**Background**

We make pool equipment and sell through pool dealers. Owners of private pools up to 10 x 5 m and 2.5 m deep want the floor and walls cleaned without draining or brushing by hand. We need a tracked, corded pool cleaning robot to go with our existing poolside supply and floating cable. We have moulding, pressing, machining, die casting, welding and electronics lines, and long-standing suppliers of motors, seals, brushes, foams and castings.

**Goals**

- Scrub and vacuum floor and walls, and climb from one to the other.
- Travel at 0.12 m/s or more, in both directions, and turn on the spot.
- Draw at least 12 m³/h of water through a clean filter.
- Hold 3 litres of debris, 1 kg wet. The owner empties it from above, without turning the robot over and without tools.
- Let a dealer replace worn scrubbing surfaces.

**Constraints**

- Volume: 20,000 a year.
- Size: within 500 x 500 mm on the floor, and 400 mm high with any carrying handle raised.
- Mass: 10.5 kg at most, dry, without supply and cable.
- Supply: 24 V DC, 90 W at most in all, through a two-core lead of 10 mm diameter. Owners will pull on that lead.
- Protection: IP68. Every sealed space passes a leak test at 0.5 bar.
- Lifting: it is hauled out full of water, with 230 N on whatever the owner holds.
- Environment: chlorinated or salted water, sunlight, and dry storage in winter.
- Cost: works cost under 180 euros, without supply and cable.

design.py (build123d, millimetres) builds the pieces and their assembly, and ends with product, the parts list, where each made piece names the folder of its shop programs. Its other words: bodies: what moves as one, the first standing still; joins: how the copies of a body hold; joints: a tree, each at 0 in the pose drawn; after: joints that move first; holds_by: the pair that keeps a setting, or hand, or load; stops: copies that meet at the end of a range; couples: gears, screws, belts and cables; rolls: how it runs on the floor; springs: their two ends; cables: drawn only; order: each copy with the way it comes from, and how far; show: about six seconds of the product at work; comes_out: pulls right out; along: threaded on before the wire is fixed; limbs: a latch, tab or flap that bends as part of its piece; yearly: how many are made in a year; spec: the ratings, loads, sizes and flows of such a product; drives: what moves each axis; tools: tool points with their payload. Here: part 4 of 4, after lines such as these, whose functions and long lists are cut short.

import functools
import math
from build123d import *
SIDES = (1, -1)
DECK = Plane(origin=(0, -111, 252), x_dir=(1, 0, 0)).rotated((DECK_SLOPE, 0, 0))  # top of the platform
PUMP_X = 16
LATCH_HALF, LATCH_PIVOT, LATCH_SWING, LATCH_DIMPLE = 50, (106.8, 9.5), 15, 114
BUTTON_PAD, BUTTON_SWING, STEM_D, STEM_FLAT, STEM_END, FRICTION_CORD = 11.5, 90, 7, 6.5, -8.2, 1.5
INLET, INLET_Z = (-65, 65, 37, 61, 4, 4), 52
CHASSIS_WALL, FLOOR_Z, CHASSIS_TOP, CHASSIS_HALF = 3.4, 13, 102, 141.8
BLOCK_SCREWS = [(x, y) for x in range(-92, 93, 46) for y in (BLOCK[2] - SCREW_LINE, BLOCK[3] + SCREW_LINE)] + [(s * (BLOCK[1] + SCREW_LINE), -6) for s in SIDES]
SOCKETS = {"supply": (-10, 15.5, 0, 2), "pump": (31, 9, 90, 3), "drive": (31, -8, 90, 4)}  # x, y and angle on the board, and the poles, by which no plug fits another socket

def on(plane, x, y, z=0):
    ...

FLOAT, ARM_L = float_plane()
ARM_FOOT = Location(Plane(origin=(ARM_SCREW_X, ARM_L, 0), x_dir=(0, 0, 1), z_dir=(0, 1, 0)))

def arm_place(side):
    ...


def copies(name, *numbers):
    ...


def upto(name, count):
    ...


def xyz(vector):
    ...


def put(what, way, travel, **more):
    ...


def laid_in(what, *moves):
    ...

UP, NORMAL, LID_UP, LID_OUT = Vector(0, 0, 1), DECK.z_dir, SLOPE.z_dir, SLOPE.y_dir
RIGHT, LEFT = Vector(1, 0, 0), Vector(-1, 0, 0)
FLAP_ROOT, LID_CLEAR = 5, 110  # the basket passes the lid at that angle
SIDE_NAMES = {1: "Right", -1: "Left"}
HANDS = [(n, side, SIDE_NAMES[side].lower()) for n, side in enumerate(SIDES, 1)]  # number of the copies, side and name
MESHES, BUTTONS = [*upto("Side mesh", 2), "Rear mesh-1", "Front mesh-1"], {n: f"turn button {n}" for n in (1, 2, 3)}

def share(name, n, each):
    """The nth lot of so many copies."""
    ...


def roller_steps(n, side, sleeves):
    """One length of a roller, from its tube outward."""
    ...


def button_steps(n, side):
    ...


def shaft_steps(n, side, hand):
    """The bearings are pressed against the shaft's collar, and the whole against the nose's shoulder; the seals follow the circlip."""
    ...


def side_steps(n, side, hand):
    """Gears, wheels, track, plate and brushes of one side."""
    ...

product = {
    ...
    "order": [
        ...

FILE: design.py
        {"group": "hood", "steps": [
            {"put": ["Motor hood-1"]}, put("Pump seal-2", -NORMAL, 100), put("Pump seal-1", -NORMAL, 100), put("@pump motor", -NORMAL, 135), put(upto("Carrier screw", 4), -NORMAL, 120),
            put("Cable gland-1", NORMAL, 80), put("@board", -NORMAL, 50), put(upto("Board screw", 4), -NORMAL, 50), put([f"{name.title()} plug-1" for name in SOCKETS], -NORMAL, 40)]},
        {"group": "motor block", "steps": [
            {"put": ["Motor housing-1"]}, *[put(f"@{hand} motor", NORMAL, 110) for _, _, hand in HANDS], *[step for hand in HANDS for step in shaft_steps(*hand)], put(upto("Bracket screw", 4), NORMAL, 110),
            put("Housing O-ring-1", NORMAL, 10), put("@hood", NORMAL, 40), put(upto("Hood screw", len(BLOCK_SCREWS)), NORMAL, 30), put("Impeller-1", NORMAL, 20), put("Impeller screw-1", NORMAL, 12)]},
        put("@motor block", UP, 170), put("Lead anchor-1", UP, 30),  # it comes on the lead
        *[{"group": f"{hand} bristle length", "steps": roller_steps(n, side, [*share("Bristle sleeve", n, 3), f"Foam ring-{n}"])} for n, side, hand in HANDS],
        *[{"group": f"{hand} fin length", "steps": roller_steps(n + 2, side, [*["Foam sleeve-1"] * (side < 0), f"{SIDE_NAMES[side]} fin sleeve-1"]) + button_steps(n, side)} for n, side, hand in HANDS],
        *[{"group": f"{name} roller", "steps": [{"put": [f"@left {name} length"]}, put(f"Roller axle-{n}", RIGHT, 230), put(f"@right {name} length", RIGHT, 160)]} for n, name in ((1, "bristle"), (2, "fin"))],
        *[{"group": f"{hand} support", "steps": [{"put": [f"{SIDE_NAMES[side]} side support-1"]}, put(copies("Roller bush", n, n + 2), LEFT * side, 10)]} for n, side, hand in HANDS],
        put("Skirt-1", UP, 230),
        put("@right support", RIGHT, 30), put(share("Support screw", 1, 4), RIGHT, 40),
        put("@bristle roller", LEFT, 360), put("@fin roller", LEFT, 360),
        put("@left support", LEFT, 50), put(share("Support screw", 2, 4), LEFT, 40),
        put(upto("Block screw", 4), UP, 30),  # once the supports have placed the block by its noses
        *[step for hand in HANDS for step in side_steps(*hand)],
        {"group": "float", "steps": [{"put": ["Float-1"]}, put("Float plug-1", RIGHT, 8), put("Float band-1", RIGHT, 80), put("Float arm-1", RIGHT, 12), put("Float arm-2", LEFT, 12)]},
        {"group": "lid", "steps": [{"put": ["Lid-1"]}, put("Latch-1", LID_OUT, 30), put("Latch pin-1", LEFT, 17), put("Latch pin-2", RIGHT, 17), put("Spring cap-1", LID_UP, 15), put("Latch spring-1", -LID_UP, 25)]},
        {"group": "shell", "steps": [
            {"put": ["Shell-1"]}, put("Handle-1", UP, 40), *[put(f"Pivot pin-{n}", LEFT * side, 20) for n, side, _ in HANDS],
            put("Pump cover-1", NORMAL, 20), put(upto("Cover screw", 4), -NORMAL, 30), put("Grommet-1", NORMAL, 15), put(upto("Hinge", 2), NORMAL, 10), put(upto("Hinge screw", 2), -NORMAL, 30),
            put("@float", -FLOAT.y_dir, 10), *[put(f"Arm screw-{k + 1}", Plane(arm_place(side) * ARM_FOOT).z_dir, 25) for k, side in enumerate(SIDES)],
            put(upto("Buoyancy block", 2), -LID_UP, 110)]},
        put("@shell", UP, 150), put(upto("Shell screw", 4), -UP, 220), put("Outlet grille-1", NORMAL, 25),
        {"group": "screen", "steps": [
            {"put": ["Screen mesh-1"]}, put("Basket screen-1", LID_UP, 15), put(upto("Friction ring", 3), LID_UP, 10), put(upto("Turn button", 3), LID_UP, 15), put(upto("Button finger", 3), -LID_UP, 15), put(upto("Button screw", 3), -LID_UP, 20)]},
        {"group": "open basket", "steps": [{"put": MESHES}, put("Basket-1", -UP, 240), put("Inlet flap-1", UP, 230)]},
        {"group": "basket", "steps": [{"put": ["@open basket"]}, put("@screen", LID_UP, 25)]},  # with its buttons turned open
        put("@basket", UP, 240), laid_in("@lid", LID_OUT * 2.5 + LID_UP * 0.8, LID_UP * 30), put("Hinge pin-1", RIGHT, 80), put("Hinge pin-2", LEFT, 80),
    ],
    "show": [
        {"move": {"roll": 280, "impeller": 2160, "inlet flap": 60}, "seconds": 1.5, "steady": True},
        {"move": {"right bristle roller": 180, "left bristle roller": -180, "impeller": 3600}, "seconds": 1, "steady": True},
        {"move": {"roll": 0, "impeller": 5760}, "seconds": 1.5, "steady": True},
        {"move": {"handle": 35, "inlet flap": 0, "drain flap": 20}, "seconds": 0.6}, {"move": {"handle": 0, "drain flap": 0, "latch": LATCH_SWING}, "seconds": 0.6},
        {"move": {"lid": LID_CLEAR}, "seconds": 0.8}, {"move": {"basket": 120}, "seconds": 0.8},
        {"move": {name: BUTTON_SWING for name in BUTTONS.values()}, "seconds": 0.4}, {"move": {"screen": 40}, "seconds": 0.5},
    ],
    "spec": {
        "size": [425, 450, None], "volts": 24, "watts": 90, "ip": 68,
        "grams": 9200,
        "loads": [{"on": "Handle-1", "newtons": 230, "way": [0, 0, 1]}, {"in": "Motor housing-1", "bar": 0.5}],  # lifted full of water, for the seconds that it takes to drain; leak test
        "flows": [{"of": "water", "in": [0, (INLET[2] + INLET[3]) / 2, FLOOR_Z + 4], "out": xyz(on(DECK, PUMP_X + 24, 0, 9)), "open": {"inlet flap": 70}}],
    },
}
